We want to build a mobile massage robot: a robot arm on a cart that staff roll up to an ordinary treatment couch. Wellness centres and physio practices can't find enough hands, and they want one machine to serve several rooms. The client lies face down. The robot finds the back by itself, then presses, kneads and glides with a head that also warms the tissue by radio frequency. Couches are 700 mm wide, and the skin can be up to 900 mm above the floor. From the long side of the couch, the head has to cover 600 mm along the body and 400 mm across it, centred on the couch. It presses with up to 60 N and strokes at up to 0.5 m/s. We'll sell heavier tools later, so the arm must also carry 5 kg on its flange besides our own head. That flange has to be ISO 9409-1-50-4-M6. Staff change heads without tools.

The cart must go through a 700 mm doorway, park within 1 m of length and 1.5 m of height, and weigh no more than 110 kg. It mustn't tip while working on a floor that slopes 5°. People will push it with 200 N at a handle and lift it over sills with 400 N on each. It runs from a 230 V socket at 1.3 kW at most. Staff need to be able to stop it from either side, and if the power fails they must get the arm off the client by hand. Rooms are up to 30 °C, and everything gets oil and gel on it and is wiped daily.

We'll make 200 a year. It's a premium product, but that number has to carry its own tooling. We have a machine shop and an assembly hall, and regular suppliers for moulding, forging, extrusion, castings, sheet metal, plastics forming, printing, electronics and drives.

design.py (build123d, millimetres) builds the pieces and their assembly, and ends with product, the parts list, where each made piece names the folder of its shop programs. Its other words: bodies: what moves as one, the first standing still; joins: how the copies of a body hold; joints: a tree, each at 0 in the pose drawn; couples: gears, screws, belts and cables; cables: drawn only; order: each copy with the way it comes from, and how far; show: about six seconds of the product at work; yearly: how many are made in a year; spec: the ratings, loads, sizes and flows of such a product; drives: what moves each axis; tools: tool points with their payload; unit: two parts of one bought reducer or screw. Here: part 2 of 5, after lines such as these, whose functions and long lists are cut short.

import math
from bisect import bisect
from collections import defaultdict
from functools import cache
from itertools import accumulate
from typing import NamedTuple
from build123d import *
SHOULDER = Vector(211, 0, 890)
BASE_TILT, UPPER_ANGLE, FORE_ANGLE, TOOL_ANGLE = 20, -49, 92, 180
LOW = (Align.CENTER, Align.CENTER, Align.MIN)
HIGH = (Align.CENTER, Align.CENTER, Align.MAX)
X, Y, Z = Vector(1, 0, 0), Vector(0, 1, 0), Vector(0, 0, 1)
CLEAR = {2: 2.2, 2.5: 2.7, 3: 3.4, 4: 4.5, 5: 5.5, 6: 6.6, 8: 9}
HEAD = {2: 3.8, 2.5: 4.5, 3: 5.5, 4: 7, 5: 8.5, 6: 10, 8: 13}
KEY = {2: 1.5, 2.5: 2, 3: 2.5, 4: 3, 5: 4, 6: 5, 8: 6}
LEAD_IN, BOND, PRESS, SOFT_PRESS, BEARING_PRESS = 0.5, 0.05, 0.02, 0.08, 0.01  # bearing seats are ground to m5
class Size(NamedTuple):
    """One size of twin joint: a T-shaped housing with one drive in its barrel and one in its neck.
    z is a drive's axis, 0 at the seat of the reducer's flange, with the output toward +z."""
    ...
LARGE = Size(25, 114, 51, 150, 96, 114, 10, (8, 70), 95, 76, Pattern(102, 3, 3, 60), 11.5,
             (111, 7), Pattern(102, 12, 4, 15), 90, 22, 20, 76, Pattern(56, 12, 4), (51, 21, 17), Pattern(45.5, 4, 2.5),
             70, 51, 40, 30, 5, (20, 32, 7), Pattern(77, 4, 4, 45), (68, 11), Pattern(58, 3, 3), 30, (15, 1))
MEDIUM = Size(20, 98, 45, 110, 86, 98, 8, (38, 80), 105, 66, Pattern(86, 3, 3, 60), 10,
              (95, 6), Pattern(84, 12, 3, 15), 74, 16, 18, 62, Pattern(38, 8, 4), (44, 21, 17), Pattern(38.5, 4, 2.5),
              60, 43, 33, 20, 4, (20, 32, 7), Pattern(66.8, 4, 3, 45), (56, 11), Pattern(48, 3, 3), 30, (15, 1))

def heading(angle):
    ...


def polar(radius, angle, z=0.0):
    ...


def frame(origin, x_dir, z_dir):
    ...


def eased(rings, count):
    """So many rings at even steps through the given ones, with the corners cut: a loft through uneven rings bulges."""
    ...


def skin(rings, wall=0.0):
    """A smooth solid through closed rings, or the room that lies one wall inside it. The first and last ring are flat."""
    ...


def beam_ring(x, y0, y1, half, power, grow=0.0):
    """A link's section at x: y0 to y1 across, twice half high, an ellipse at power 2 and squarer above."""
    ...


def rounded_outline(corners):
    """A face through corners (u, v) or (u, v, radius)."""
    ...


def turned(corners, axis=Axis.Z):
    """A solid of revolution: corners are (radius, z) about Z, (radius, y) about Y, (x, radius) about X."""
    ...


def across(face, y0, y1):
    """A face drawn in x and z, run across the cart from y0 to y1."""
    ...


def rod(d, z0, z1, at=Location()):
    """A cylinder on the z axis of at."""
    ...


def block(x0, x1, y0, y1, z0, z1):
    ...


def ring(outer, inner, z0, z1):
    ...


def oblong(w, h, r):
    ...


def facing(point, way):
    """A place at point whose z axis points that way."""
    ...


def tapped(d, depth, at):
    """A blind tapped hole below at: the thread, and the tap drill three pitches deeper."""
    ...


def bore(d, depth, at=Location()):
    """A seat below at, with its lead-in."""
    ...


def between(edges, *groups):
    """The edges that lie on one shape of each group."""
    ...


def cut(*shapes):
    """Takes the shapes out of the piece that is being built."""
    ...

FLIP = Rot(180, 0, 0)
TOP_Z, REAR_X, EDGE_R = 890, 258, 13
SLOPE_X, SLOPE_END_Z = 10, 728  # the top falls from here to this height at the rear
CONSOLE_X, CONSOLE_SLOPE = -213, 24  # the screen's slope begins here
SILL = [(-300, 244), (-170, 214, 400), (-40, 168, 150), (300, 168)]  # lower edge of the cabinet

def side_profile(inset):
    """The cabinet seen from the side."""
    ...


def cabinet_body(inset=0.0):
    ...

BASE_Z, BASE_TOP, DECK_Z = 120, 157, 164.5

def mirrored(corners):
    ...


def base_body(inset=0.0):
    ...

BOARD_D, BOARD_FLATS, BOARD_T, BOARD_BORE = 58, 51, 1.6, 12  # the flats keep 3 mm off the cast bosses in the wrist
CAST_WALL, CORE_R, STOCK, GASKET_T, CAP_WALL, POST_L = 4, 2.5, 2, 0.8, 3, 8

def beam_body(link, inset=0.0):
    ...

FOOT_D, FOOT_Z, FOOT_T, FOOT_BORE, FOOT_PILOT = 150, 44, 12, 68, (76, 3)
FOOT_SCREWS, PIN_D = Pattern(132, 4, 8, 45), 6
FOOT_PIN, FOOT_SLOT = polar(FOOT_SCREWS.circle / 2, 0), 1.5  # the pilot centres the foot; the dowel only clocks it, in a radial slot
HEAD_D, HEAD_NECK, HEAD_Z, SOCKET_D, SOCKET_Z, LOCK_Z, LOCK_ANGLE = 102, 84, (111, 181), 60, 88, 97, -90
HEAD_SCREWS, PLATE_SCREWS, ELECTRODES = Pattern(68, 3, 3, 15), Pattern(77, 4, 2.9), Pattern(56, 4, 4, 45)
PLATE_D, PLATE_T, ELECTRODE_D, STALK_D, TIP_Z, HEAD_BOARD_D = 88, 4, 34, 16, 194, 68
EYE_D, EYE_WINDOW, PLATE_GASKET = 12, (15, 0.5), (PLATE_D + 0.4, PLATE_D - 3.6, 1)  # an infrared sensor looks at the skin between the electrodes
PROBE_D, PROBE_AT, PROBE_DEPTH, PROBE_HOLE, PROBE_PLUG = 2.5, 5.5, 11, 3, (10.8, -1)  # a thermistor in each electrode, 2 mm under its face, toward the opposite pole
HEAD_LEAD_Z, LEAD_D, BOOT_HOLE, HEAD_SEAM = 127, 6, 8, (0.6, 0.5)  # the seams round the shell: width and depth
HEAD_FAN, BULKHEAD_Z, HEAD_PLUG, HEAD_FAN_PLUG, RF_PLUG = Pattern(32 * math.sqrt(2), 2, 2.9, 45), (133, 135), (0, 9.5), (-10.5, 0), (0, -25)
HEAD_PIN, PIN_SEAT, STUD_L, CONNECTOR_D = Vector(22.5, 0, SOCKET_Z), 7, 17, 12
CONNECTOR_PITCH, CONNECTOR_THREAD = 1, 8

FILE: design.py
def head_plug_outline():
    r, top, flange = (SOCKET_D - 0.06) / 2, SOCKET_Z + 1, HEAD_Z[0]
    outside = [(r - 1, top), (r, top + 1), (r, LOCK_Z - 3), (28, LOCK_Z - 3), (28, LOCK_Z + 3), (r, LOCK_Z + 3), (r, flange), (HEAD_NECK / 2 - 3.3, flange), (HEAD_NECK / 2 - 3.3, flange + 6)]
    return outside, [(16, top), (16, flange + 6)]


def make_head_plug():
    outside, inside = head_plug_outline()
    with BuildPart() as plug:
        add(turned(outside + inside[::-1]))
        cut(*[rod(3, HEAD_Z[0], HEAD_Z[0] + 6, Pos(p)) for p in HEAD_SCREWS.points()], rod(PIN_D + 0.2, 0, 40, Pos(HEAD_PIN)))
    return plug.part


def make_head_shell():
    (top, low), r, neck, step = HEAD_Z, HEAD_D / 2, HEAD_NECK / 2, 137
    ledge = low - PLATE_T - GASKET_T
    grid = [(3.8 * i, 124.4 + 3.4 * j) for i in range(-2, 3) for j in (-1, 0, 1)]
    rosette = [(2.2 * i, 153 + 3.8 * j) for i in range(-4, 5) for j in range(-2, 3) if abs(i) + abs(j) <= 4 and (i + j) % 2 == 0]
    with BuildPart() as shell:
        add(turned([(neck - 3, top + 0.5), (neck, top + 0.5), (neck, step - 3, 3), (r, step + 3, 4), (r, low - 12, 10), (PLATE_D / 2 + 2, low), (PLATE_D / 2 + 0.25, low), (PLATE_D / 2 + 0.25, ledge), (PLATE_D / 2 - 2.5, ledge), (PLATE_D / 2 - 2.5, ledge - 2),
                    (r - 3, low - 13), (r - 3, step + 5), (neck - 3, step - 1), (neck - 3, top + 9), (30, top + 9), (30, top + 6), (neck - 3, top + 6)]))
        for p in PLATE_SCREWS.points():
            add([rod(7, low - PLATE_T, low - 18, Pos(p)), Rot(0, 0, math.degrees(math.atan2(p.Y, p.X))) * block(p.length, r - 2.5, -1.5, 1.5, low - 18, low - 12)])
            cut(rod(2.3, low - PLATE_T, low - 16, Pos(p)))
        cut(*[rod(CLEAR[3], top + 6, top + 9, Pos(p)) for p in HEAD_SCREWS.points()])
        # The fan hangs in a bulkhead: it draws through the upper holes and blows out through the lower ones
        add([ring(HEAD_NECK - 4, 38, *BULKHEAD_Z)] + [rod(6.5, BULKHEAD_Z[0] - 5, BULKHEAD_Z[1], Pos(p)) for p in HEAD_FAN.points()])
        cut(*[rod(2.3, BULKHEAD_Z[0] - 5, BULKHEAD_Z[1], Pos(p)) for p in HEAD_FAN.points()], *[rod(6.5, *BULKHEAD_Z, Pos(p)) for p in HEAD_SCREWS.points() + [Vector(26, 0)]])
        cut(*[rod(1.8, 37.5, 53, Rot(0, 0, 22.5 + 45 * k) * facing((0, u, z), X)) for k in range(8) for u, z in grid + rosette])  # air holes
        cut(rod(BOOT_HOLE, 37, 45, facing((0, 0, HEAD_LEAD_Z), X)))
        cut(*[ring(d + 2, d - 2 * HEAD_SEAM[1], z, z + HEAD_SEAM[0]) for d, z in ((HEAD_NECK, step - 5), (HEAD_D, low - 17))])
    return shell.part


def electrode_places(z):
    """The left pair is one pole, the right pair the other; each electrode's x points to the gap between them."""
    return [Pos(p) * Rot(0, 0, 180 * (p.X > 0)) for p in ELECTRODES.points(z)]


def probe_points(z=0.0):
    return [(at * Pos(PROBE_AT, 0, 0)).position for at in electrode_places(z)]


def make_light_plate():
    """The clear plate that carries the electrodes and lets the violet light out; z = 0 is its inner face."""
    with BuildPart() as plate:
        Cylinder(PLATE_D / 2, PLATE_T, align=LOW)
        with Locations(*PLATE_SCREWS.points(PLATE_T)):
            Hole(1.6)
        with Locations(*ELECTRODES.points(PLATE_T)):
            Hole(2.1)
        with Locations(*probe_points(PLATE_T)):
            Hole(PROBE_HOLE / 2)
        Hole(EYE_D / 2, 2 * PLATE_T)
    return plate.part


def make_eye_window():
    with BuildPart() as window:
        Cylinder(EYE_WINDOW[0] / 2, EYE_WINDOW[1], align=LOW)
    return window.part


def electrode_outline():
    """From the stud's end to the face that touches the skin; z = 0 lies on the light plate."""
    tip, r = TIP_Z - HEAD_Z[1], ELECTRODE_D / 2
    return [(1.5, -STUD_L), (2, 0.5 - STUD_L), (2, -2), (1.5, -1.5), (1.5, 0), (STALK_D / 2, 0), (STALK_D / 2, tip - 7), (r - 0.5, tip - 7), (r, tip - 6.5), (r, tip - 2), (r - 2, tip)]


def make_electrode():
    outline = electrode_outline()
    with BuildPart() as electrode:
        add(turned([(0, outline[0][1]), *outline, (0, outline[-1][1])]))
        cut(rod(PROBE_D, 0, PROBE_DEPTH, Pos(PROBE_AT, 0, 0)))
    return electrode.part


def make_thermistor():
    """Potted in its electrode with thermal epoxy. It stands out into the light plate, and so clocks the electrode."""
    with BuildPart() as probe:
        add(turned([(0, 1 - PLATE_T), (PROBE_D / 2 - BOND, 1 - PLATE_T), (PROBE_D / 2 - BOND, PROBE_DEPTH - 0.8, 1), (0, PROBE_DEPTH - 0.8)]))
    return probe.part


def make_electrode_rim():
    tip = TIP_Z - HEAD_Z[1]
    with BuildPart() as rim:
        add(turned([(ELECTRODE_D / 2, tip - 6.5), (ELECTRODE_D / 2 + 1.5, tip - 6.5, 1), (ELECTRODE_D / 2 + 1.5, tip - 2, 1), (ELECTRODE_D / 2, tip - 2)]))
    return rim.part


def boot_ribs(z0):
    return [(6.5 - 0.5 * k - dip, z0 + 3 * k + z) for k in range(6) for dip, z in ((0, 0), (0, 2), (0.8, 2), (0.8, 3))][:-2]


def make_head_boot(neck):
    """A ribbed bend relief that grips a lead and snaps in behind a wall; its shoulder lies on z = 0, and its neck points to -z."""
    ribs = boot_ribs(0)
    with BuildPart() as boot:
        add(turned([(LEAD_D / 2, -neck - 2.5), (BOOT_HOLE / 2 - 0.3, -neck - 2.5), (BOOT_HOLE / 2 + 0.6, -neck), (BOOT_HOLE / 2, -neck), (BOOT_HOLE / 2, 0), *ribs, (LEAD_D / 2, ribs[-1][1])]))
    return boot.part


def make_lead_boot():
    """A gland with the same bend relief; it is screwed in."""
    ribs = boot_ribs(3)
    with BuildPart() as boot:
        add(turned([(LEAD_D / 2, -CONNECTOR_THREAD), (CONNECTOR_D / 2, -CONNECTOR_THREAD), (CONNECTOR_D / 2, 0), (7.5, 0), (7.5, 3), *ribs, (LEAD_D / 2, ribs[-1][1])]))
    return boot.part


def make_head_connector():
    """Socket and plug of the head's lead as one piece"""
    r = CONNECTOR_D / 2
    with BuildPart() as connector:
        add(turned([(0, -CONNECTOR_THREAD - 4), (r - 1, -CONNECTOR_THREAD - 4), (r - 1, -CONNECTOR_THREAD), (r, -CONNECTOR_THREAD), (r, 0), (r + 1, 0), (r + 1, 1), (r, 1), (r, 10), (3.5, 14), (0, 14)]))
    return connector.part


def make_head_board():
    with BuildPart() as board:
        Cylinder(HEAD_BOARD_D / 2, BOARD_T, align=LOW)
        with Locations(*ELECTRODES.points()):
            Hole(2.15, 10)
    return board.part


# Hose clamps: two halves each, parted across y and drawn shut by screws. The box grips the hose; it slides in the other three, so that the loop by the cabinet feeds J3 and J4
HOSE_D, CLAMP_T, CLAMP_GAP, EAR_T = 23, 4, 1, 13


class Clamp(NamedTuple):
    link: str
    x: float
    width: float
    y: float  # the parting
    half: float  # half the link's height here
    hose: float  # the hose's axis above the link's


CLAMPS = {"Lower": Clamp("upper", 135, 26, -107, 46.5, 64), "Upper": Clamp("upper", 342, 26, -101, 40.5, 58),
          "Elbow": Clamp("neck", 95, 18, 0, 49, 66.5), "Box": Clamp("fore", 364, 26, 94, 27.5, 68)}
BOX_X, BOX_R, BOX_WALL = (286, 378), 23, 4
WRAP_D = 11  # the head's lead and the camera's leave the box in one spiral wrap
OUTLETS = {LEAD_D: 9.5, WRAP_D: -3.5}  # bore of each fitting in the box's end, and its height above the hose
RELEASE_X, RELEASE_D, RELEASE_WELL, BOX_ROOF = 322, 12, (15, 2), 8  # the brake release button lies sunk in the box's roof, under the thumb of the hand that lifts the arm


RELEASE = Pos(RELEASE_X, CLAMPS["Box"].y, CLAMPS["Box"].hose + BOX_R - RELEASE_WELL[1])


def clamp_screws(c):
    """x and z of each screw."""
    return [(c.x, -c.half - 11)] + ([(x, c.hose - 17) for x in (BOX_X[0] + 12, BOX_X[1] - 12)] if c.link == "fore" else [(c.x, c.half + 3)])


@cache
def clamp_body(c):
    x0, x1 = c.x - c.width / 2, c.x + c.width / 2
    along = facing((0, c.y, c.hose), X)
    outer, inner = [rod(MEDIUM.mouth + 2 * t, 0, 200, facing((0, 0, 0), X)) if c.link == "neck" else beam_body(c.link, -t) for t in (CLAMP_T, -0.02 if c.link == "neck" else 0.02)]
    with BuildPart() as clamp:
        add(outer & block(x0, x1, -200, 200, -200, 200))
        add(across(rounded_outline([(x0, -c.half + 4), (x0, -c.half - 19, 7), (x1, -c.half - 19, 7), (x1, -c.half + 4)]), c.y - EAR_T, c.y + EAR_T))
        if c.link == "fore":
            section = rounded_outline([(-BOX_R, -BOX_R, 5), (BOX_R, -BOX_R, 5), (BOX_R, BOX_R, 16), (-BOX_R, BOX_R, 16)])
            extrude(frame((BOX_X[0], c.y, c.hose), Y, X) * section, BOX_X[1] - BOX_X[0], dir=X)
            add([block(x0, x1, c.y - EAR_T, c.y + EAR_T, c.half - 4, c.hose), block(BOX_X[0], BOX_X[0] + 12, c.y - 9, c.y + 9, c.half + 5, c.hose), block(BOX_X[0], x0, c.y - 9, c.y + 9, c.half + 5, c.half + 9)])
            cut(rod(HOSE_D - 0.3, BOX_X[0], BOX_X[0] + 20, along), block(BOX_X[0] + 20, BOX_X[1] - BOX_WALL, c.y - 16, c.y + 16, c.hose - 11, c.hose + BOX_R - BOX_ROOF))
            cut(*[rod(d + 1.5, BOX_X[1] - 5, BOX_X[1], Pos(0, 0, z) * along) for d, z in OUTLETS.items()])  # the halves grip hose, fittings and button
            cut(rod(RELEASE_D, 0, -BOX_ROOF, RELEASE), rod(RELEASE_WELL[0], 0, RELEASE_WELL[1], RELEASE))
        else:
            add([rod(HOSE_D + 2 * CLAMP_T + 1, x0, x1, along), block(x0, x1, c.y - EAR_T, c.y + EAR_T, c.half - 4, c.hose)])
            guide = HOSE_D / 2 + 0.6
            cut(along * turned([(0, x0), (guide + 1.5, x0), (guide, x0 + 4, 8), (guide, x1 - 4, 8), (guide + 1.5, x1), (0, x1)]))
        cut(inner)
    return clamp.part


def make_clamp_half(c, near):
    with BuildPart() as half:
        add(clamp_body(c))
        split(bisect_by=Plane.XZ.offset(-c.y + CLAMP_GAP / 2 * (1 if near else -1)), keep=Keep.TOP if near else Keep.BOTTOM)
        for x, z in clamp_screws(c):
            at = facing((x, c.y, z), -Y)
            cut(*([rod(3.3, 0, 7, at), rod(6.2, 7, 40, at)] if near else [rod(2.3, 0, -11, at)]))
    return half.part


def make_outlet(d):
    """A metal fitting that grips a lead; z = 0 is the box's end."""
    r, neck, collar = d / 2, d / 2 + 0.75, d / 2 + 1.75
    with BuildPart() as outlet:
        add(turned([(r, -BOX_WALL - 2), (collar, -BOX_WALL - 2), (collar, -BOX_WALL - 0.2), (neck, -BOX_WALL - 0.2), (neck, 0.2), (collar, 0.2), (collar, 3), (neck, 3), (neck, 5), (collar, 5), (collar, 11), (neck, 16), (r, 16)]))
    return outlet.part


def make_release_button():
    """With its nut; z = 0 is the floor of its well."""
    r, wall = RELEASE_D / 2, BOX_ROOF - RELEASE_WELL[1] + 0.2
    with BuildPart() as button:
        add(turned([(0, -wall - 6), (4, -wall - 6), (4, -wall - 2), (r + 1.5, -wall - 2), (r + 1.5, -wall), (r, -wall), (r, 0), (r + 1, 0), (r + 1, 1), (r - 1, 1.6), (r - 1.5, 1.6), (r - 1.5, 1), (0, 1)]))
    return button.part


# Covers: vacuum formed, then routed
WALL = 3.5
SEAM_GAP, STRIP_W, PANEL_INSET = 1, 3.5, 9
FRONT_SEAM_X, REAR_SEAM_Z, FOOT_LINE = -143, 785, SILL[-1][1]
FRONT_SEAM = [(-345, 895), (-281, 744, 30), (-147, 703, 78), (-145, 430, 1500), (-166, 150)]  # the side panel's front edge, from above
OPENING_Y = {"front": 105, "top": 120, "rear": 114}  # the openings for the side panels reach in so far
RIM_R, NOSE_RIM_R, FLOOR_R = 7, 6, 2  # the rims and corners of the hollows are round, and their walls lean
RECESS, RECESS_DRAFT, RECESS_X, RECESS_Z = 12, 5, -85, 598  # the black recess: depth, front end, lower end
HANDLE_X, HANDLE_Z, HANDLE_SPAN, HANDLE_Y = -113, 824, 171, 141.5
LIFT_X, LIFT_Z = 134, 370  # the lower handles lift the rear wheels; their rails leave room for the trays to pass
HANDLE_SIGN = (110, 30, 0.5)  # on the floor of the upper handles' recess, where staff see it over the grip
STOP_AT, STOP_Y = (80, 737), 144
PANEL_SCREWS = [(-125, 250, 131.5), (-125, 560, 151.5), (217.1, 250, 133.5), (224.5, 560, 153.5)]  # x, z, and y of the floor of each dimple
NOSE_FACE = frame((-370.3, 0, 778), -Y, heading(-99))
NOSE_SOCKET, NOSE_BUTTON = NOSE_FACE * Pos(-16, 0, -1.5), NOSE_FACE * Pos(52, 0, -1)
SCREEN = frame(Vector(CONSOLE_X, 0, TOP_Z) + heading(-90 - CONSOLE_SLOPE) * 81, -Y, heading(-CONSOLE_SLOPE))
SCREEN_SIZE, SCREEN_HOLE = (208, 130), (192, 104)
VENT = [(9.5 * j, 467 + 9.5 * i) for j in range(-6, 7) for i in range(-6, 7) if abs(i) + abs(j) <= 9 or max(abs(i), abs(j)) <= 5]
VENT_D = 3
PANEL_SLACK, SPACER_D, SPACER_NECK, SPACER_BORE = 5.5, 28, 18, 8  # the panel's screw holes; the spacers hold it between their shoulders and the handle
INLET_PANEL = frame((REAR_X - 10, 0, 382), Y, X)
INLET, INLET_HOLE, INLET_SCREWS = (-32, 0), (30, 58), [(u, v) for u in (-18, 18) for v in (-30, 30)]
RESET_BUTTON, DATA_SOCKET, EARTH_STUD, PANEL_HOLE = (16, 19), (16, -19), (50, -18), 22.3
SLOT = (22, 3)
SLOTS = [(32 * (k - (3 + row % 2) / 2 - 0.5), 314 - 9 * row) for row in range(6) for k in range(5 + row % 2)]
SPEAKER_Z, GRILLE_D = 508, 2


def grille():
    """y and z of the holes in the oval in front of the speaker."""
    holes, straight = [], 42
    for r in (20, 25.5, 31, 36.5):
        count = round(math.pi * r / 5.6)
        holes += [(side * (straight + r * math.sin(math.pi * k / count)), SPEAKER_Z + r * math.cos(math.pi * k / count)) for side in (-1, 1) for k in range(count + 1)]
        holes += [(straight * k / 7, SPEAKER_Z + side * r) for side in (-1, 1) for k in range(-6, 7)]
    return holes


def dent(at, w, h, r, draft, inset):
    """A drafted hollow whose floor lies at z = 0 of at; with inset, the same hollow seen from inside the sheet."""
    grow, rise = inset * math.tan(math.radians(45 - draft / 2)), 40
    spread = rise * math.tan(math.radians(draft))
    if w == h == 2 * r:
        return at * Solid.make_cone(r + grow, r + grow + spread, rise, Plane.XY.offset(-inset))
    return at * Solid.make_loft([Pos(0, 0, z - inset) * oblong(w + 2 * g, h + 2 * g, r + g).outer_wire() for z, g in ((0, grow), (rise, grow + spread))], True)


def slot_outline(grow, rear):
    """The black recess seen from the rear (y, z), or from above (-y, x)."""
    end, r, length, spread = (RECESS_Z, 92, 220, 5.5) if rear else (RECESS_X, 100, 315, 2)
    with BuildSketch() as outline:
        with BuildLine():
            arc = CenterArc((0, end + r), r + grow, 180 + spread, 180 - 2 * spread)
            Polyline(arc @ 1, arc @ 1 + (arc % 1) * length, arc @ 0 - (arc % 0) * length, arc @ 0)
        make_face()
    return outline.sketch.face()


SLOT_VIEW = {True: frame((REAR_X, 0, 0), Y, X), False: frame((0, 0, TOP_Z), -Y, Z)}
LIP = {True: -8.5, False: -11.5}  # the floor of the recess is cut out so far inside its outline


def recess(rear, inset):
    """The walls of the black recess, and what lies under its floor."""
    slope = math.tan(math.radians(RECESS_DRAFT))
    walls = Solid.make_loft([SLOT_VIEW[rear] * Pos(0, 0, z) * slot_outline(inset + z * slope, rear).outer_wire() for z in (-140, 20)], True)
    return walls, across(side_profile(RECESS + inset), -200, 200)


def panel_outline(grow=0.0):
    """The side panel seen from the side."""
    front = rounded_outline([*FRONT_SEAM, (400, 150), (400, 950), (FRONT_SEAM[0][0], 950)])
    outline = (side_profile(PANEL_INSET - grow) & (Face(front.outer_wire().offset_2d(grow * STRIP_W / SEAM_GAP)) if grow else front)).face()
    return outline.fillet_2d(9.5 + grow, [outline.vertices().sort_by(Axis.X)[0]])


def above_sill():
    return rounded_outline([(-500, SILL[0][1]), *SILL, (300, 1000), (-500, 1000)])


def sill_outline():
    """The front shell's lower edge seen from the front (y, z)."""
    return rounded_outline([(-200, 188), (-104, 226, 120), (0, 230, 1200), (104, 226, 120), (200, 188), (200, 1000), (-200, 1000)])


def side_spot(x, y, z, side):
    return frame((x, side * y, z), X, Y * side)


@cache
def cover_body(name, inset=0.0):
    """A cover's outside, or with inset its inside, before it is trimmed."""
    walls, floor = recess(name == "rear", inset)
    with BuildPart() as body:
        if name == "front":
            add(cabinet_body(inset) & block(-500, FRONT_SEAM_X + 30, -200, 200, 0, 1000))
            hollows = [dent(NOSE_SOCKET, 38, 40, 5, 50, inset), dent(NOSE_BUTTON, 27, 27, 13.5, 50, inset)]
        elif name == "top":
            add(cabinet_body(inset) & block(FRONT_SEAM_X - 10, 400, -200, 200, REAR_SEAM_Z - 20, 1000))
            hollows = [walls - floor]
        elif name == "rear":
            add(cabinet_body(inset) & block(150, 400, -200, 200, 0, REAR_SEAM_Z + 10))
            hollows = [walls - floor, dent(INLET_PANEL, 136, 84, 8, 15, inset)]
        else:
            add(cabinet_body(inset) & block(-500, 400, -200, -100, 0, 1000))
            hollows = [dent(side_spot(HANDLE_X, HANDLE_Y, HANDLE_Z, -1), HANDLE_SPAN + 38, 40, 19.5, 42, inset), dent(side_spot(STOP_AT[0], STOP_Y, STOP_AT[1], -1), 31, 31, 15.5, 38, inset)]
            hollows += [dent(side_spot(x, y, z, -1), 9, 9, 4.5, 50, inset) for x, z, y in PANEL_SCREWS]
        cut(*hollows)
        fillet(between(body.edges(), [cabinet_body(inset)], hollows), (NOSE_RIM_R if name == "front" else RIM_R) - inset)
        if name in ("top", "rear") and not inset:
            fillet(between(body.edges(), [walls], [floor]), FLOOR_R)
    return body.part


def sheet_of(name):
    return cover_body(name) - cover_body(name, WALL)


def panel_openings(y):
    return [across(panel_outline(SEAM_GAP), side * y, side * 200) for side in (-1, 1)]


def screen_hole():
    """Seen from above, about the origin of the cart."""
    return Pos(SCREEN.position.X + 0.7, 0, 0) * oblong(SCREEN_HOLE[1], SCREEN_HOLE[0], 8)


def make_front_shell():
    with BuildPart() as shell:
        add(sheet_of("front"))
        split(bisect_by=Plane.YZ.offset(FRONT_SEAM_X - SEAM_GAP), keep=Keep.BOTTOM)
        extrude(Plane.YZ * sill_outline(), 500, dir=-X, mode=Mode.INTERSECT)
        cut(*panel_openings(OPENING_Y["front"]))
        extrude(Pos(0, 0, 822) * screen_hole(), 100, dir=Z, mode=Mode.SUBTRACT)
        cut(rod(PANEL_HOLE, 2, -6, NOSE_SOCKET), rod(PANEL_HOLE, 2, -6, NOSE_BUTTON))
        cut(*[rod(VENT_D, 215, 245, facing((0, y, z), -X) * Rot(0, 0, 20)) for y, z in VENT])
    return shell.part


def make_top_cover():
    with BuildPart() as cover:
        add(sheet_of("top") & block(FRONT_SEAM_X, 400, -200, 200, REAR_SEAM_Z + SEAM_GAP / 2, 1000))
        cut(*panel_openings(OPENING_Y["top"]))
        extrude(SLOT_VIEW[False] * slot_outline(LIP[False], False), 140, dir=-Z, mode=Mode.SUBTRACT)
    return cover.part

def make_rear_shell():
    with BuildPart() as shell:
        add(sheet_of("rear") & block(160, 400, -200, 200, FOOT_LINE, REAR_SEAM_Z - SEAM_GAP / 2))
        cut(*panel_openings(OPENING_Y["rear"]))
        extrude(SLOT_VIEW[True] * slot_outline(LIP[True], True), 140, dir=-X, mode=Mode.SUBTRACT)
        extrude(INLET_PANEL * Pos(*INLET) * oblong(*INLET_HOLE, 3.5), 5, dir=-X, mode=Mode.SUBTRACT)
        cut(*[rod(CLEAR[3], 0, -5, INLET_PANEL * Pos(INLET[0] + u, INLET[1] + v)) for u, v in INLET_SCREWS])
        cut(*[rod(PANEL_HOLE, 0, -5, INLET_PANEL * Pos(*p)) for p in (RESET_BUTTON, DATA_SOCKET)], rod(CLEAR[6], 0, -5, INLET_PANEL * Pos(*EARTH_STUD)))
        with BuildSketch(Plane.YZ.offset(REAR_X + 1)):
            with Locations(*SLOTS):
                SlotOverall(*SLOT)
            with Locations(*grille()):
                Circle(GRILLE_D / 2)
        extrude(amount=-16, mode=Mode.SUBTRACT)
    return shell.part


def handle_screws(middle=HANDLE_X):
    return [middle - HANDLE_SPAN / 2, middle + HANDLE_SPAN / 2]


def panel_holes():
    """x, z and diameter of the holes through the side panel."""
    return [(x, z, PANEL_SLACK) for x, z, _ in PANEL_SCREWS] + [(x, HANDLE_Z, SPACER_NECK + 0.5) for x in handle_screws()] + [(*STOP_AT, PANEL_HOLE)] + [(x, LIFT_Z, SPACER_D + 2) for x in handle_screws(LIFT_X)]


def panel_edge():
    return (panel_outline() & above_sill()).face()


@cache
def make_side_panel(side):
    with BuildPart() as panel:
        add(sheet_of("side") & across(panel_edge(), -200, -110))
        cut(*[rod(d, 110, 200, facing((x, 0, z), -Y)) for x, z, d in panel_holes()])
        if side > 0:
            mirror(about=Plane.XZ, mode=Mode.REPLACE)
    return panel.part


@cache
def make_seam_strip(side):
    """Rubber strip, as it lies in the seam between side panel and front shell."""
    front = rounded_outline([*FRONT_SEAM, (400, 150), (400, 950), (FRONT_SEAM[0][0], 950)])
    seam = (Face(front.outer_wire().offset_2d(STRIP_W - 0.2)) - front) & side_profile(PANEL_INSET + 12) & above_sill()
    with BuildPart() as strip:
        add((cabinet_body(0.4) & across(seam.face(), -200, -110)) - cabinet_body(WALL))
        if side > 0:
            mirror(about=Plane.XZ, mode=Mode.REPLACE)
    return strip.part


# The black shroud round the arm's foot, in coordinates that lean with J1
COLLAR_TOP, COLLAR_D, COLLAR_BORE, COLLAR_DRAFT = 68, 172, 120, 3  # its top lies so far below the shoulder
PEDESTAL = frame(SHOULDER, heading(BASE_TILT + 90), heading(BASE_TILT))
SHROUD_BOX = (-280, 200, -125, 125, -276, 0)
HOSE_EXIT, GLAND_D, HOSE_HOLE = facing((231.8, -58, 689), heading(69)), 25, 25.5
SLOPE_ANGLE = math.degrees(math.atan2(TOP_Z - SLOPE_END_Z, REAR_X - SLOPE_X))
SLOPE = frame((SLOPE_X, 0, TOP_Z), heading(90 + SLOPE_ANGLE), heading(SLOPE_ANGLE))  # x runs down the top cover's slope
BOSS_D, BOSS_HOLE, BOSSES = 10, 2.8, [(s, side * 118) for s in (45, 150) for side in (-1, 1)]  # the top cover is screwed to the shroud from below


@cache
def shroud_body(inset=0.0):
    top, r = -COLLAR_TOP - inset, COLLAR_D / 2 - inset
    with BuildPart() as body:
        add(PEDESTAL.inverse() * across(side_profile(RECESS + WALL + inset), -145, 145) & block(-300, 200, -155, 155, -300, 0))
        add(turned([(0, top), (r, top, 12 - inset), (r + 190 * math.tan(math.radians(COLLAR_DRAFT)), top - 190), (0, top - 190)]))
    return body.part


def make_shroud():
    with BuildPart() as shroud:
        add((shroud_body() - shroud_body(WALL)) & block(*SHROUD_BOX))
        cut(rod(COLLAR_BORE, 0, -COLLAR_TOP - 10), rod(HOSE_HOLE, 12, -12, PEDESTAL.inverse() * HOSE_EXIT))
        cut(*[rod(CLEAR[4], -RECESS, -2 * RECESS, PEDESTAL.inverse() * SLOPE * Pos(p)) for p in BOSSES])
    return shroud.part


COLLAR_SEAL = (140, LARGE.waist - 0.6, 2)  # it closes the collar against spills and fingers, and wipes the shoulder's neck


def collar_seal_outline():
    with BuildSketch() as outline:
        Circle(COLLAR_SEAL[0] / 2)
        Circle(COLLAR_SEAL[1] / 2, mode=Mode.SUBTRACT)
        split(bisect_by=Plane.YZ)
    return outline.sketch.face()


def make_collar_seal():
    """One half."""
    with BuildPart() as seal:
        extrude(collar_seal_outline(), COLLAR_SEAL[2], dir=Z)
    return seal.part


def make_cover_boss():
    with BuildPart() as boss:
        add(ring(BOSS_D, BOSS_HOLE, 0, RECESS))
    return boss.part


def make_hose_gland():
    """It locks in the hose's corrugations."""
    with BuildPart() as gland:
        add(turned([(9.5, -10), (GLAND_D / 2, -10), (GLAND_D / 2, 0), (15, 0), (15, 10, 2), (HOSE_D / 2, 10), (HOSE_D / 2, 0), (9.5, 0)]))
    return gland.part


# Base
CASTERS = [(-295, 187, 165), (-295, -187, 140), (295, -205, 165), (295, 205, 170)]  # x, y and the way it trails
WHEEL_D, WHEEL_W, WHEEL_GAP, TRAIL = 100, 22, 26, 36
PLATE_Z, BASE_T, BALLAST, BALLAST_X = 124, 12, (340, 150, 25), 28
BASE_PLATE = [(210, 86, 60), (329, 205, 23), (295, 239, 23), (188, 132, 90), (-191, 132, 90), (-298, 221, 23), (-329, 184, 23), (-236, 107, 60)]
BALLAST_SCREWS, DECK_SCREWS = [(x, y) for x in (-85, 125) for y in (-56, 56)], [(x, y) for x in (35, 105) for y in (-28, 28)]
BALLAST_HOLES = (-30, 30)
# The base sets the safety limits: mm/s of elbow and flange, and mm of the flange to either side of the cart's middle. They are locked in the controller's two monitoring channels, whose outputs lie in the stop circuit.
# Within them, with 5 kg on the flange and the casters turned in, the cart stands a slope of 10 degrees every way. A stop on its 0.3 s ramp takes 62 of the 111 N m that keep the wheels down; brakes that drop at once give 2.5 of the 10.5 J that overturn it.
SAFE_SPEED, SAFE_ZONE = 750, 400
SAFE_FORCE = 120  # N on the client: the same two channels hold it by the motor currents, whatever the force sensor says
COUNTERWEIGHT, COUNTERWEIGHT_X = (60, 130, 255), -186  # it stands in the front of the cabinet, as far from the arm as it can
COUNTERWEIGHT_SCREWS = [(COUNTERWEIGHT_X + x, y) for x in (-17, 17) for y in (-48, 48)]
BUFFERS = [(x, side * y, h) for x, y, h in ((270, 180, 20), (-272, 167, 24)) for side in (-1, 1)]  # under the cover's legs: x, y, height
POST_X, POST_Y, TUBE, TUBE_WALL = (-135, 160), 90, 30, 2  # frame
FOOT_BAR, BAR_SCREW_Y, RAIL = (40, 10), 40, (30, 8)
FRAME_Z, RAIL_Y = PLATE_Z + BASE_T + FOOT_BAR[1], POST_Y + TUBE / 2 + RAIL[1]
SHIM = (16, 2)  # what straddles the welded frame stands 2 mm off each rail; slotted shims, picked to suit, fill the gap at each screw
STRADDLE_Y, TRAY_SLOT = RAIL_Y + SHIM[1], (9, 5)
RAIL_Z, RAIL_X, HANDLE_RAIL_X = (250, 405, 560), (-160, 235), (-215, -12)
TRAY_X, TRAY_L, TRAY_T, TRAY_SCREWS = 22, 220, 2, (-60, 104)
FOOT_SEAT = (FOOT_D + 4, 1)  # diameter and depth: it is faced, bored and reamed in one set-up, after welding
FIXTURE_HOLES = [(-48, -68), (-48, 68), (74, 45)]  # they hold the plate on the mill, clear of that seat
ARM_PLATE, ARM_PLATE_Z = (170, 2 * POST_Y + TUBE, 15), FOOT_SEAT[1] - LARGE.neck - FOOT_Z
BRACKET_W, BRACKET_T, TOP_BRACKETS = 24, 2, (-172, -106)
REAR_LEAN, REAR_REACH, TOP_REACH = 3.1, 30, TOP_Z - WALL - HANDLE_Z
CROSS_X, NOTCH = (-70, 49), (65, -80, -36)  # the notch in the arm plate lets the leads turn into the hose: from x, and from y to y
ANGLE_X, ANGLE_FLANGE, ANGLE_LOW, TRAY_NUT_HOLE = -27, 18, -7, 5.4
ANGLE_FOOT = (PEDESTAL * Pos(ANGLE_X, 0, ARM_PLATE_Z - ARM_PLATE[2] / 2)).position
ANGLE_REACH = -(SLOPE.inverse() * Pos(ANGLE_FOOT)).position.Z - RECESS - 2 * WALL
SPACER_L = HANDLE_Y - RAIL_Y
LIFT_SPACER_L = 58.5  # it holds the lower handles 10 mm or more off the panel, so that a cloth gets behind them
LIFT_Y = RAIL_Y + LIFT_SPACER_L
STOP_RING = (42, 2, 37.6)  # a tube on the arm plate's edge backs the well of each stop button: diameter, wall, length


def frame_screws():
    return [(x, y) for x in POST_X for y in (-BAR_SCREW_Y, BAR_SCREW_Y)]


def base_threads():
    """x, y and size of the base plate's tapped holes."""
    return [(x, y, 12) for x, y, _ in CASTERS] + [(x, y, 8) for x, y in frame_screws()] + [(x, y, 4) for x, y in DECK_SCREWS]


def make_base_plate():
    with BuildPart() as plate:
        extrude(mirrored(BASE_PLATE), BASE_T, dir=Z)
        cut(*[rod(d, 0, BASE_T, Pos(x, y)) for x, y, d in base_threads()], *[rod(CLEAR[8], 0, BASE_T, Pos(x, y)) for x, y in BALLAST_SCREWS + COUNTERWEIGHT_SCREWS])
    return plate.part


def make_ballast():
    with BuildPart() as ballast:
        Box(*BALLAST, align=HIGH)
        cut(*[tapped(8, 15, Pos(x - BALLAST_X, y)) for x, y in BALLAST_SCREWS])
        cut(*[tapped(8, 14, facing((BALLAST[0] / 2, y, -15), X)) for y in BALLAST_HOLES])
    return ballast.part


def make_counterweight():
    with BuildPart() as weight:
        Box(*COUNTERWEIGHT, align=LOW)
        cut(*[tapped(8, 16, Pos(x - COUNTERWEIGHT_X, y) * FLIP) for x, y in COUNTERWEIGHT_SCREWS])
    return weight.part


def base_openings():
    """Where the counterweight and the frame's feet pass through the base cover."""
    half, y = FOOT_BAR[0] / 2 + 4, POST_Y + TUBE / 2 + 5
    front, side = COUNTERWEIGHT_X - COUNTERWEIGHT[0] / 2 - 3, COUNTERWEIGHT[1] / 2 + 3
    return [mirrored([(POST_X[0] + half, y, 6.5), (POST_X[0] - half, y, 6.5), (POST_X[0] - half, side, 6.5), (front, side, 6.5)]), Pos(POST_X[1], 0) * oblong(2 * half, 2 * y, 6.5)]


def make_base_cover():
    with BuildPart() as cover:
        add(base_body() - base_body(WALL))
        split(bisect_by=Plane.XY.offset(BASE_Z), keep=Keep.TOP)
        extrude(base_openings(), 300, dir=Z, mode=Mode.SUBTRACT)
        cut(*[rod(CLEAR[4], 150, 170, Pos(x, y)) for x, y in DECK_SCREWS])
    return cover.part


def make_caster_stem():
    """z = 0 is the floor."""
    with BuildPart() as stem:
        add(turned([(0, 97), (19, 97), (19, PLATE_Z - 7), (0, PLATE_Z - 7)]))
        with BuildSketch(Plane.XY.offset(PLATE_Z - 7)):
            RegularPolygon(11, 6)
        extrude(amount=7)
        add([rod(12, PLATE_Z, PLATE_Z + 15), rod(12, 72, 97)])
    return stem.part


AXLE = frame((TRAIL, 0, WHEEL_D / 2), X, Y)


def make_caster_body():
    with BuildPart() as body:
        add(turned([(0, 48), (11, 48), (12.5, 70), (19, 90), (19, 96.8), (0, 96.8)]))
        add([rod(WHEEL_D - 8, -WHEEL_GAP / 2 + 0.5, WHEEL_GAP / 2 - 0.5, AXLE)])
        cut(*[rod(WHEEL_D + 2, side * (WHEEL_GAP / 2 - 0.5), side * 40, AXLE) for side in (-1, 1)], rod(12.1, 71.8, 97))
        cut(rod(10.1, -WHEEL_GAP, WHEEL_GAP, AXLE))
    return body.part


def make_caster_pedal():
    """It locks wheels and swivel; its pivot and the brake inside the caster are left out"""
    with BuildPart() as pedal:
        add(across(rounded_outline([(58, 76), (80, 62), (94, 69, 6), (113, 73, 2), (111, 81, 2), (86, 82, 10), (62, 97, 20), (34, 99), (34, 90)]), -12, 12))
        cut(rod(WHEEL_D - 8, -13, 13, AXLE))
    return pedal.part


def make_caster_wheels():
    r, z0, z1 = WHEEL_D / 2, WHEEL_GAP / 2, WHEEL_GAP / 2 + WHEEL_W
    half = [(5, z0), (r, z0, 5), (r, z1, 6), (r - 11, z1), (r - 11, z1 - 3), (0, z1 - 3)]
    with BuildPart() as wheels:
        add(turned([(u, -z, *rest) for u, z, *rest in half[::-1]] + half))
    return wheels.part


def make_caster_disc():
    r, z = WHEEL_D / 2 - 11, WHEEL_GAP / 2 + WHEEL_W
    with BuildPart() as disc:
        add(turned([(0, z - 3), (r, z - 3), (r, z + 0.3), (r - 5, z + 1.5, 20), (0, z + 2)]))
    return disc.part


# Frame
def slope_z(x, below):
    """Height at x of the plane that lies so far below the top of the arm plate."""
    on_axis = SHOULDER + heading(BASE_TILT) * (ARM_PLATE_Z - below)
    return on_axis.Z - (x - on_axis.X) * math.tan(math.radians(BASE_TILT))


SLOPE_AXIS = ARM_PLATE[2] + TUBE / 2
SLOPE_START = Vector(POST_X[0] + TUBE / 2, 0, slope_z(POST_X[0] + TUBE / 2, SLOPE_AXIS))
SLOPE_L = round(ARM_PLATE[0] / 2 - (SLOPE_START - SHOULDER).dot(heading(BASE_TILT + 90)))
FRONT_POST_L, REAR_POST_L, CROSS_L = HANDLE_Z + RAIL[0] / 2 - FRAME_Z, slope_z(POST_X[1], SLOPE_AXIS + TUBE / 2) - FRAME_Z, 2 * POST_Y - TUBE
VENT_HOLE, VENT_AT = 4, 60


def make_tube(length, start=0.0, end=0.0, vent=False):
    """Square tube along z; each end's mitre rises toward +x by its angle."""
    with BuildPart() as tube:
        with BuildSketch(Plane.XY.offset(-20)):
            RectangleRounded(TUBE, TUBE, 2 * TUBE_WALL)
            RectangleRounded(TUBE - 2 * TUBE_WALL, TUBE - 2 * TUBE_WALL, TUBE_WALL, mode=Mode.SUBTRACT)
        extrude(amount=length + 40)
        split(bisect_by=Plane((0, 0, 0), z_dir=heading(-start)), keep=Keep.TOP)
        split(bisect_by=Plane((0, 0, length), z_dir=heading(-end)), keep=Keep.BOTTOM)
        if vent:
            cut(rod(VENT_HOLE, 10, 20, facing((0, 0, VENT_AT), X)))
    return tube.part


def make_foot_bar():
    with BuildPart() as bar:
        Box(FOOT_BAR[0], 2 * POST_Y + TUBE + 4, FOOT_BAR[1], align=LOW)
        cut(*[rod(CLEAR[8], 0, FOOT_BAR[1], Pos(0, y)) for y in (-BAR_SCREW_Y, BAR_SCREW_Y)])
    return bar.part


def rail_threads(handle):
    """x and size of a rail's tapped holes."""
    if handle:
        return [(x, 6) for x in handle_screws()] + [(x, 4) for x in TOP_BRACKETS]
    return [(x, 4) for x in sorted({*TRAY_SCREWS, *[p[0] for p in PANEL_SCREWS]})]


def make_rail(handle):
    with BuildPart() as rail:
        add(block(*(HANDLE_RAIL_X if handle else RAIL_X), 0, RAIL[1], -RAIL[0] / 2, RAIL[0] / 2))
        cut(*[rod(d, 0, RAIL[1], facing((x, 0, 0), Y)) for x, d in rail_threads(handle)])
    return rail.part


def make_lift_rail():
    with BuildPart() as rail:
        add(block(*RAIL_X, 0, RAIL[1], -RAIL[0] / 2, RAIL[0] / 2))
        cut(*[rod(6, 0, RAIL[1], facing((x, 0, 0), Y)) for x in handle_screws(LIFT_X)])
    return rail.part


def arm_plate_outline():
    (x, y), (deep, y0, y1) = [size / 2 for size in ARM_PLATE[:2]], NOTCH
    return rounded_outline([(x, y, 8), (-x, y, 8), (-x, -y, 8), (x, -y, 8), (x, y0, 6), (deep, y0, 8), (deep, y1, 8), (x, y1, 6)])


def angle_threads():
    return [facing((ANGLE_X, side * ARM_PLATE[1] / 2, ARM_PLATE[2] / 2), Y * side) for side in (-1, 1)]


def make_arm_plate():
    with BuildPart() as plate:
        extrude(arm_plate_outline(), ARM_PLATE[2], dir=Z)
        cut(*[tapped(4, 10, at) for at in angle_threads()], *[rod(CLEAR[6], 0, ARM_PLATE[2], Pos(p)) for p in FIXTURE_HOLES])
        seat = Pos(0, 0, ARM_PLATE[2] - FOOT_SEAT[1])
        cut(rod(FOOT_SEAT[0], 0, FOOT_SEAT[1], seat), bore(FOOT_PILOT[0], 20, seat), *[rod(8, 0, 20, Pos(p)) for p in FOOT_SCREWS.points()], rod(PIN_D - PRESS, 0, 20, Pos(0, FOOT_PIN.X)))
    return plate.part


class Unit(NamedTuple):
    """A bought electrical unit on its tray, with an ear at each end."""
    bought: str
    tray: int
    size: tuple
    at: tuple
    turn: float
    finish: str
    grams: float
    hung: bool = False


class Module(NamedTuple):
    """A bought unit on the DIN rail, at its catalogue size: across the rail, along it, and above it."""
    bought: str
    size: tuple
    finish: str
    grams: float


UNITS = {
    "Drive supply": Unit("enclosed power supply with power-fail signal, 230 V to 48 V, 21 A, 1000 W, 16 ms hold-up at full load", 0, (190, 120, 50), (TRAY_X, 42), 0, "aluminium", 1500),
    "Control supply": Unit("enclosed power supply, 230 V to 24 V, 10 A, 240 W", 0, (190, 70, 32), (TRAY_X, -64), 0, "aluminium", 650),
    "Arm controller": Unit(f"six-axis robot controller with two-channel safe speed, zone and force monitoring (set to {SAFE_SPEED} mm/s, {SAFE_ZONE} mm to either side and {SAFE_FORCE} N by the motor currents) and two safety outputs, "
                           "24 V 20 W, CAN FD, 48 V outlet with soft start and a T15 A fuse, brake outlet with a T1 A fuse",
                           1, (190, 120, 45), (TRAY_X, 42), 0, "dark grey paint", 1500),
    "Head generator": Unit("isolated radio-frequency generator, 24 V, 60 W, with temperature cut-out by an infrared sensor and four thermistors", 1, (190, 70, 45), (TRAY_X, -64), 0, "aluminium", 900),
    "Computer": Unit("fanless industrial computer, 24 V 45 W, with audio amplifier and 12 V outlet", 2, (180, 120, 40), (72, 0), 90, "black paint", 1400),
    "Braking shunt": Unit("braking chopper with resistor, 48 V 100 W, with thermal cut-out", 2, (120, 60, 28), (-8, 0), 90, "aluminium", 320, True)}
END_CLAMP = Module("end clamp for a DIN rail 35", (45, 9.5, 30), "grey plastic", 9)
CONTACTOR = Module("DIN-rail contactor with mirror contact, two poles 48 V 30 A DC, coil 24 V 6 W with varistor", (85, 45, 100), "grey plastic", 580)
MODULES = {  # in their order along the rail
    "End clamp": END_CLAMP,
    "Brake release unit": Module("DIN-rail brake release unit with its own NiMH battery and charger, 24 V in, 48 V 1 A out", (90, 35, 105), "black plastic", 300),
    "Contactor": CONTACTOR, "Contactor 2": CONTACTOR,
    "Safety relay": Module("DIN-rail two-channel safety relay with feedback loop and monitored reset, two instant and two delayed safety contacts 6 A, 24 V 4 W", (100, 22.5, 115), "yellow plastic", 235),
    "Fuse block": Module("six DIN-rail fuse terminals for 5 x 20 fuses, 24 V: 5, 5, 2, 1, 1 and 1 A", (58, 37, 66), "black plastic", 100),
    "End clamp 2": END_CLAMP}
DIN_RAIL, DIN_X, DIN_L, DIN_SCREW_Y, MODULE_GAP = (35, 27, 7.5, 1), -45, 220, 60, 2  # top hat TH 35-7.5 to IEC 60715, across the front of the top tray
LATCH = (12, 1.5, 0.7)  # of a module's foot: length, thickness and barb
EAR, EAR_SHEET = 7, 1.5  # the units and their ears


def unit_screws(u):
    return [Vector(*u.at) + polar(side * (u.size[0] / 2 + EAR), u.turn) for side in (-1, 1)]


def din_screws():
    return [Vector(DIN_X, side * DIN_SCREW_Y) for side in (-1, 1)]


def tray_nuts():
    return sorted({(round(p.X, 3), round(p.Y, 3)) for p in sum(map(unit_screws, UNITS.values()), din_screws())})


def make_unit(u):
    length, width, height = u.size
    with BuildPart() as unit:
        extrude(oblong(length, width, 2), height, dir=Z)
        Box(length + 4 * EAR - 2, 14, EAR_SHEET, align=LOW)
        cut(*[rod(CLEAR[4], 0, EAR_SHEET, Pos(side * (length / 2 + EAR), 0)) for side in (-1, 1)])
        cut(block(length / 2 - 14, length / 2, -width / 2 + 3, width / 2 - 3, height - 10, height))  # the terminals' step
        with Locations((-8, 0, height)), GridLocations(0, 8, 1, int(width / 8) - 1):
            Box(length - 36, 3, 3, align=HIGH, mode=Mode.SUBTRACT)  # ribs
    return unit.part


def make_din_rail():
    wide, crown, high, t = DIN_RAIL
    half = [(crown / 2, 0), (crown / 2, high - t), (wide / 2, high - t), (wide / 2, high), (crown / 2 - t, high), (crown / 2 - t, t)]
    with BuildPart() as rail:
        add(across(rounded_outline(half + [(-x, z) for x, z in half[::-1]]), -DIN_L / 2, DIN_L / 2))
        cut(*[rod(CLEAR[4], 0, t, Pos(0, p.Y)) for p in din_screws()])
    return rail.part


def module_shoulder(m):
    """Height of the step that holds its terminals."""
    return round(0.7 * m.size[2])


def make_module(m):
    """z = 0 is the top of the rail, and its two latches snap under the lips."""
    (length, width, height), lip, t, step = m.size, DIN_RAIL[0] / 2, DIN_RAIL[3], module_shoulder(m)
    long, thick, barb = LATCH
    foot = [(lip - thick, 0), (lip - thick, long), (lip, long), (lip, -t), (lip - barb, -t), (lip, -t - 2), (lip + thick, -t - 2), (lip + thick, long), (lip + 2 * thick, long), (lip + 2 * thick, 0)]
    half = foot + [(length / 2, 0), (length / 2, step), (length / 2 - 14, step), (length / 2 - 14, height)]
    with BuildPart() as module:
        add(across(rounded_outline(half + [(-x, z) for x, z in half[::-1]]), -width / 2, width / 2))
    return module.part


TRAY_TOP, TRAY_DROP = RAIL[0] / 2 + 2 * TRAY_T, 12  # above and below the rail's middle


def channel(half, top, low, t):
    """A U of sheet, open downward, 2 x half wide inside, bent at a radius of one thickness."""
    return rounded_outline([(-half - t, low), (-half - t, top, 2 * t), (half + t, top, 2 * t), (half + t, low), (half, low), (half, top - t, t), (-half, top - t, t), (-half, low)])


def make_tray():
    with BuildPart() as tray:
        extrude(Plane.YZ.offset(TRAY_X - TRAY_L / 2) * channel(STRADDLE_Y, TRAY_TOP, -TRAY_DROP, TRAY_T), TRAY_L, dir=X)
        with BuildSketch(Plane.XZ), Locations(*[(x, 0) for x in TRAY_SCREWS]):
            SlotOverall(*TRAY_SLOT)
        extrude(amount=STRADDLE_Y + TRAY_T, both=True, mode=Mode.SUBTRACT)
        cut(*[rod(TRAY_NUT_HOLE, 0, TRAY_TOP, Pos(p)) for p in tray_nuts()])
    return tray.part


def make_shim():
    """A stack of slotted shims as one piece; it is pushed up over a screw that is still loose"""
    size, thick = SHIM
    with BuildPart() as shim:
        extrude(oblong(size, size, 2), thick, dir=Z)
        cut(rod(CLEAR[4], 0, thick), block(0, size, -CLEAR[4] / 2, CLEAR[4] / 2, 0, thick))
    return shim.part


def make_tray_nut():
    """z = 0 is the underside of the sheet."""
    with BuildPart() as nut:
        add(turned([(2, -2.5), (4, -2.5), (4, 0), (TRAY_NUT_HOLE / 2, 0), (TRAY_NUT_HOLE / 2, 1.8), (2, 1.8)]))
    return nut.part


def make_bracket(reach):
    """Its web is bonded to a cover; its legs are screwed to the rails."""
    with BuildPart() as bracket:
        extrude(Plane.YZ.offset(-BRACKET_W / 2) * channel(STRADDLE_Y, reach, -9, BRACKET_T), BRACKET_W, dir=X)
        cut(rod(CLEAR[4], -120, 120, facing((0, 0, 0), Y)))
    return bracket.part


def make_shroud_angle():
    """Its flange is bonded under the shroud; its leg is screwed to the edge of the arm plate."""
    t, top = BRACKET_T, ANGLE_REACH
    with BuildPart() as angle:
        section = rounded_outline([(0, ANGLE_LOW), (0, top, 2 * t), (ANGLE_FLANGE, top), (ANGLE_FLANGE, top - t), (t, top - t, t), (t, ANGLE_LOW)])
        extrude(Plane.YZ.offset(-BRACKET_W / 2) * section, BRACKET_W, dir=X)
        cut(rod(PANEL_SLACK, -1, 3, facing((0, 0, 0), Y)))
    return angle.part


FAN, FAN_X, FAN_Z = (120, 25, 105), -196, 467  # size, depth, screws


def make_fan_duct():
    """Bonded behind the air holes: it carries the fan and ties the front shell to the rails."""
    half, ear = FAN[0] / 2 + 6, PANEL_SCREWS[0][0]
    with BuildPart() as duct:
        add(block(-250, FAN_X, -half, half, FAN_Z - half, FAN_Z + half) & Pos(2 * BOND, 0, 0) * cabinet_body(WALL))
        cut(block(-250, FAN_X - 9, -half + 3, half - 3, FAN_Z - half + 3, FAN_Z + half - 3), rod(FAN[0] - 4, 0, -12, facing((FAN_X, 0, FAN_Z), X)))
        for side in (-1, 1):
            arm = rounded_outline([(FAN_X - 8, side * (half - 2)), (FAN_X, side * (half - 2)), (-168, side * (STRADDLE_Y - 6)), (-168, side * STRADDLE_Y), (ear + 10, side * STRADDLE_Y), (ear + 10, side * (STRADDLE_Y + 4)), (-176, side * (STRADDLE_Y + 4))])
            extrude(Pos(0, 0, RAIL_Z[1] - 10) * arm, 30, dir=Z)
        cut(rod(CLEAR[4], -120, 120, facing((ear, 0, RAIL_Z[1]), Y)), *[rod(2.8, 0, -9, at) for at in fan_screws(FAN_X)])
    return duct.part


def fan_screws(x):
    return [facing((x, u * FAN[2] / 2, FAN_Z + v * FAN[2] / 2), X) for u in (-1, 1) for v in (-1, 1)]


def make_fan(size, depth, pitch, hole):
    with BuildPart() as fan:
        extrude(oblong(size, size, size / 16), depth, dir=Z)
        Hole(size * 0.475, 2 * depth)
        Cylinder(size * 0.19, depth, align=LOW)
        with PolarLocations(size * 0.33, 4, 20):
            Box(size * 0.33, 2.5, 2, align=LOW)  # struts
        with Locations((0, 0, depth * 0.6)), PolarLocations(size * 0.31, 7):
            Box(size * 0.28, size * 0.12, 1, rotation=(35, 0, 0))  # blades
        with GridLocations(pitch, pitch, 2, 2):
            Hole(hole / 2, 2 * depth)
    return fan.part


# Handles: x along, y outward from the floor of their recess
HANDLE_BOSS, HANDLE_H, HANDLE_SEAT, HANDLE_HOLE = 36, 21, 14, 7
HANDLE_ROWS = [(0, 33, 47, 9, 3), (25, 32, 46, 10, 3), (48, 26, 42, 12.5, 3), (66, 12, 32, 16, 3), (78, 3, 21, 15, 2.8), (86, 3, 17, 12, 2.6)]


@cache
def handle_outside():
    rows = [(-x, *rest) for x, *rest in HANDLE_ROWS[:0:-1]] + HANDLE_ROWS
    boss = turned([(0, 0), (HANDLE_BOSS / 2, 0), (HANDLE_BOSS / 2, HANDLE_H - 2, 7), (7, HANDLE_H), (0, HANDLE_H + 0.5)], Axis.Y)
    with BuildPart() as handle:
        add([skin(eased([beam_ring(*row) for row in rows], 24))] + [Pos(side * HANDLE_SPAN / 2, 0, 0) * boss for side in (-1, 1)])
    return handle.part


def make_handle():
    with BuildPart() as handle:
        add(handle_outside())
        for side in (-1, 1):
            at = facing((side * HANDLE_SPAN / 2, 0, 0), Y)
            cut(rod(HANDLE_HOLE, 0, 40, at), rod(12, HANDLE_SEAT, 40, at))
    return handle.part


def spacer_outline():
    shoulder = SPACER_L - WALL - 0.05
    return [(SPACER_NECK / 2 - LEAD_IN, SPACER_L), (SPACER_NECK / 2, SPACER_L - LEAD_IN), (SPACER_NECK / 2, shoulder), (SPACER_D / 2, shoulder), (SPACER_D / 2, 0)]


def make_handle_spacer():
    with BuildPart() as spacer:
        add(turned(spacer_outline() + [(SPACER_BORE / 2, 0), (SPACER_BORE / 2, SPACER_L)]))
    return spacer.part


def make_handle_sign():
    length, width, thick = HANDLE_SIGN
    with BuildPart() as sign:
        extrude(oblong(length, width, 3), thick, dir=Z)
    return sign.part


# Bought fittings: z = 0 is the panel's outer face
def make_screen():
    with BuildPart() as screen:
        extrude(oblong(*SCREEN_SIZE, 6), 1.5, dir=Z)
        extrude(oblong(SCREEN_HOLE[0] - 6, SCREEN_HOLE[1] - 2, 6), 12, dir=-Z)
        extrude(Pos(0, 0, 1.5) * oblong(SCREEN_SIZE[0] - 12, SCREEN_SIZE[1] - 12, 2), 0.3, dir=-Z, mode=Mode.SUBTRACT)
    return screen.part


def make_stop_button():
    with BuildPart() as button:
        add(turned([(0, -28), (10, -28), (10, -14), (11, -14), (11, 0), (15, 0), (15, 2), (9, 3), (9, 8), (13, 8), (13, 15, 3), (0, 16)]))
    return button.part


def make_push_button():
    with BuildPart() as button:
        add(turned([(0, -26), (9, -26), (9, -12), (11, -12), (11, 0), (12.5, 0), (12.5, 1), (10.5, 2), (9.5, 2), (9.5, 1.2), (0, 1.2)]))
    return button.part


def make_data_socket(w, h, mouth):
    with BuildPart() as socket:
        extrude(oblong(w, h, 3), 3, dir=Z)
        add(rod(22, 0, -24))
        cut(block(-mouth[0] / 2, mouth[0] / 2, -mouth[1] / 2, mouth[1] / 2, -10, 3))
    return socket.part


def make_reset_button():
    with BuildPart() as button:
        extrude(oblong(26, 31, 3), 3, dir=Z)
        extrude(oblong(17, 21, 2), 5, dir=Z)
        add([rod(22, 0, -12), rod(18, 0, -24)])
    return button.part


HOOD = (10, 44, 1.5)  # the hood over the inlet's terminals: from and to behind the panel, and its wall


def make_inlet_hood():
    (near, far, wall), (w, h) = HOOD, [size - 1 for size in INLET_HOLE]
    with BuildPart() as hood:
        extrude(Pos(0, 0, -near) * oblong(w + 2 * wall, h + 2 * wall, 4 + wall), far + wall - near, dir=-Z)
        extrude(oblong(w, h, 4), far, dir=-Z, mode=Mode.SUBTRACT)
        cut(rod(11, -far, -far - wall))
    return hood.part


def make_inlet():
    """IEC 60320 C14, with its fuse drawer and switch."""
    with BuildPart() as inlet:
        extrude(oblong(45, 72, 4), 3, dir=Z)
        extrude(oblong(INLET_HOLE[0] - 1, INLET_HOLE[1] - 1, 4), 32, dir=-Z)
        extrude(Pos(0, -15, 3) * rounded_outline([(-12.2, -8), (12.2, -8), (12.2, 3), (7, 8), (-7, 8), (-12.2, 3)]), 17, dir=-Z, mode=Mode.SUBTRACT)
        add([block(u - 1, u + 1, v - 2, v + 2, -14, 0) for u, v in ((-7, -17), (7, -17), (0, -13))] + [block(-10, 10, -3, 4, 3, 4)])
        cut(*[rod(CLEAR[3], 0, 3, Pos(p)) for p in INLET_SCREWS])
    return inlet.part


def make_inlet_rocker():
    with BuildPart() as rocker:
        extrude(Plane.YZ.offset(-9) * rounded_outline([(9, 3), (26, 3), (26, 7), (17, 4.5), (9, 4.5)]), 18, dir=X)
    return rocker.part


EARTH_THREAD, EARTH_WASHER_T, EARTH_NUT_H, EARTH_LOCK_T = 20, 1.6, 5.2, 0.7  # behind the panel


def make_earth_stud():
    """Equipotential plug to DIN 42801."""
    with BuildPart() as stud:
        add(turned([(0, -EARTH_THREAD), (3, -EARTH_THREAD), (3, 0), (9, 0), (9, 10), (7.5, 10), (7.5, 2), (3, 2), (3, 13, 1.5), (0, 13)]))
    return stud.part


def make_speaker():
    with BuildPart() as speaker:
        add(turned([(0, -7), (24, -1), (29, -1), (29, 0), (33, 0), (33, -3), (17, -12), (17, -22), (0, -22)]))
    return speaker.part


# Fasteners
def make_cap_screw(d, length):
    with BuildPart() as screw:
        add(turned([(0, -length), (0.38 * d, -length), (d / 2, 0.12 * d - length), (d / 2, 0), (HEAD[d] / 2, 0), (HEAD[d] / 2, 0.9 * d), (HEAD[d] / 2 - 0.1 * d, d), (0, d)]))
        with BuildSketch(Plane.XY.offset(d)):
            RegularPolygon(KEY[d] / 2, 6, major_radius=False)
        extrude(amount=-0.55 * d, mode=Mode.SUBTRACT)
    return screw.part


def make_button_screw(d, length):
    with BuildPart() as screw:
        add(turned([(0, -length), (0.38 * d, -length), (d / 2, 0.12 * d - length), (d / 2, 0), (0.95 * d, 0), (0.95 * d, 0.1 * d), (0.72 * d, 0.38 * d), (0.4 * d, 0.55 * d), (0, 0.55 * d)]))
        with BuildSketch(Plane.XY.offset(0.55 * d)):
            RegularPolygon(0.32 * d, 6, major_radius=False)
        extrude(amount=-0.33 * d, mode=Mode.SUBTRACT)
    return screw.part


def make_tapping_screw(d, length):
    with BuildPart() as screw:
        add(turned([(0, -length), (0.1 * d, -length), (d / 2, 0.8 * d - length), (d / 2, 0), (0.95 * d, 0), (0.95 * d, 0.48 * d), (0.62 * d, 0.83 * d), (0, 0.83 * d)]))
        with Locations((0, 0, 0.83 * d)), PolarLocations(0, 2, 0, 180):
            Box(d, 0.2 * d, 0.45 * d, align=HIGH, mode=Mode.SUBTRACT)
    return screw.part


def make_nut(d, flats, height):
    with BuildPart() as nut:
        with BuildSketch():
            RegularPolygon(flats / 2, 6, major_radius=False)
            Circle(d / 2, mode=Mode.SUBTRACT)
        extrude(amount=height)
    return nut.part


STANDOFF = {3: (5.5, 5), 4: (7, 8)}  # across flats, length of the stud
FRONT_STUD = 6  # of the side panels' front stand-offs: the front posts close their holes in the rails
FRONT_STANDOFFS = [(4, round(y - WALL - RAIL_Y)) for x, _, y in PANEL_SCREWS if x < 0]


def standoff_stud(d, length):
    return FRONT_STUD if (d, length) in FRONT_STANDOFFS else STANDOFF[d][1]


def standoff_floor(d, length):
    return max(length - 2.5 * d, 1)


def make_standoff(d, length, flats=None, stud=None):
    """Male and female: the stud points to -z."""
    with BuildPart() as standoff:
        with BuildSketch():
            RegularPolygon((flats or STANDOFF[d][0]) / 2, 6, major_radius=False)
        extrude(amount=length)
        add(rod(d, 0, -(stud or standoff_stud(d, length))))
        cut(rod(d, length, standoff_floor(d, length)))
    return standoff.part


def make_sleeve(outer, inner, length):
    with BuildPart() as sleeve:
        add(ring(outer, inner, 0, length))
    return sleeve.part


def make_grommet(hole, inner, length, rim, rim_t):
    """Its rim lies on z = 0, and its neck points to -z. The neck is drawn as it sits squeezed in its hole"""
    with BuildPart() as grommet:
        add(turned([(inner / 2, -length), (hole / 2, -length), (hole / 2, 0), (rim / 2, 0), (rim / 2, rim_t, 0.4 * rim_t), (inner / 2, rim_t)]))
    return grommet.part


LUG_L, LUG_T, LOCK_WASHER_T = 15, 0.8, 0.5


def make_earth_lug(d):
    with BuildPart() as lug:
        add([ring(2 * d, d + 0.3, 0, LUG_T), block(-LUG_L, 1 - d, -2, 2, 0, LUG_T), rod(4.6, 8, LUG_L, facing((0, 0, 2.3), -X))])
    return lug.part


def make_buffer(height):
    with BuildPart() as buffer:
        add(turned([(0, 0), (11, 0), (8, height, 3), (0, height)]))
    return buffer.part


def make_tube_plug():
    """Its ribs are drawn as they sit squeezed in the tube"""
    with BuildPart() as cap:
        extrude(oblong(TUBE, TUBE, 2 * TUBE_WALL), 3, dir=Z)
        extrude(oblong(TUBE - 2 * TUBE_WALL, TUBE - 2 * TUBE_WALL, TUBE_WALL), 11, dir=-Z)
        extrude(oblong(TUBE - 8, TUBE - 8, 1), 11, dir=-Z, mode=Mode.SUBTRACT)
    return cap.part


def make_dowel(d, length):
    with BuildPart() as dowel:
        Cylinder(d / 2, length, align=LOW)
        chamfer(dowel.edges().filter_by(GeomType.CIRCLE), d / 10)
    return dowel.part


# Where every copy sits, on which body, and the steps that put it there
PLACES, BODIES, JOINS = defaultdict(list), defaultdict(list), []
LINKS = ("cart", "shoulder", "upper arm", "elbow", "forearm", "wrist", "tool")

class Drive(NamedTuple):
    at: Location
    g: Size
    fixed: str  # the body that carries the motor
    moving: str  # the body on the reducer's output
    band: float
    axis: Vector
    range: tuple
    drawn: float
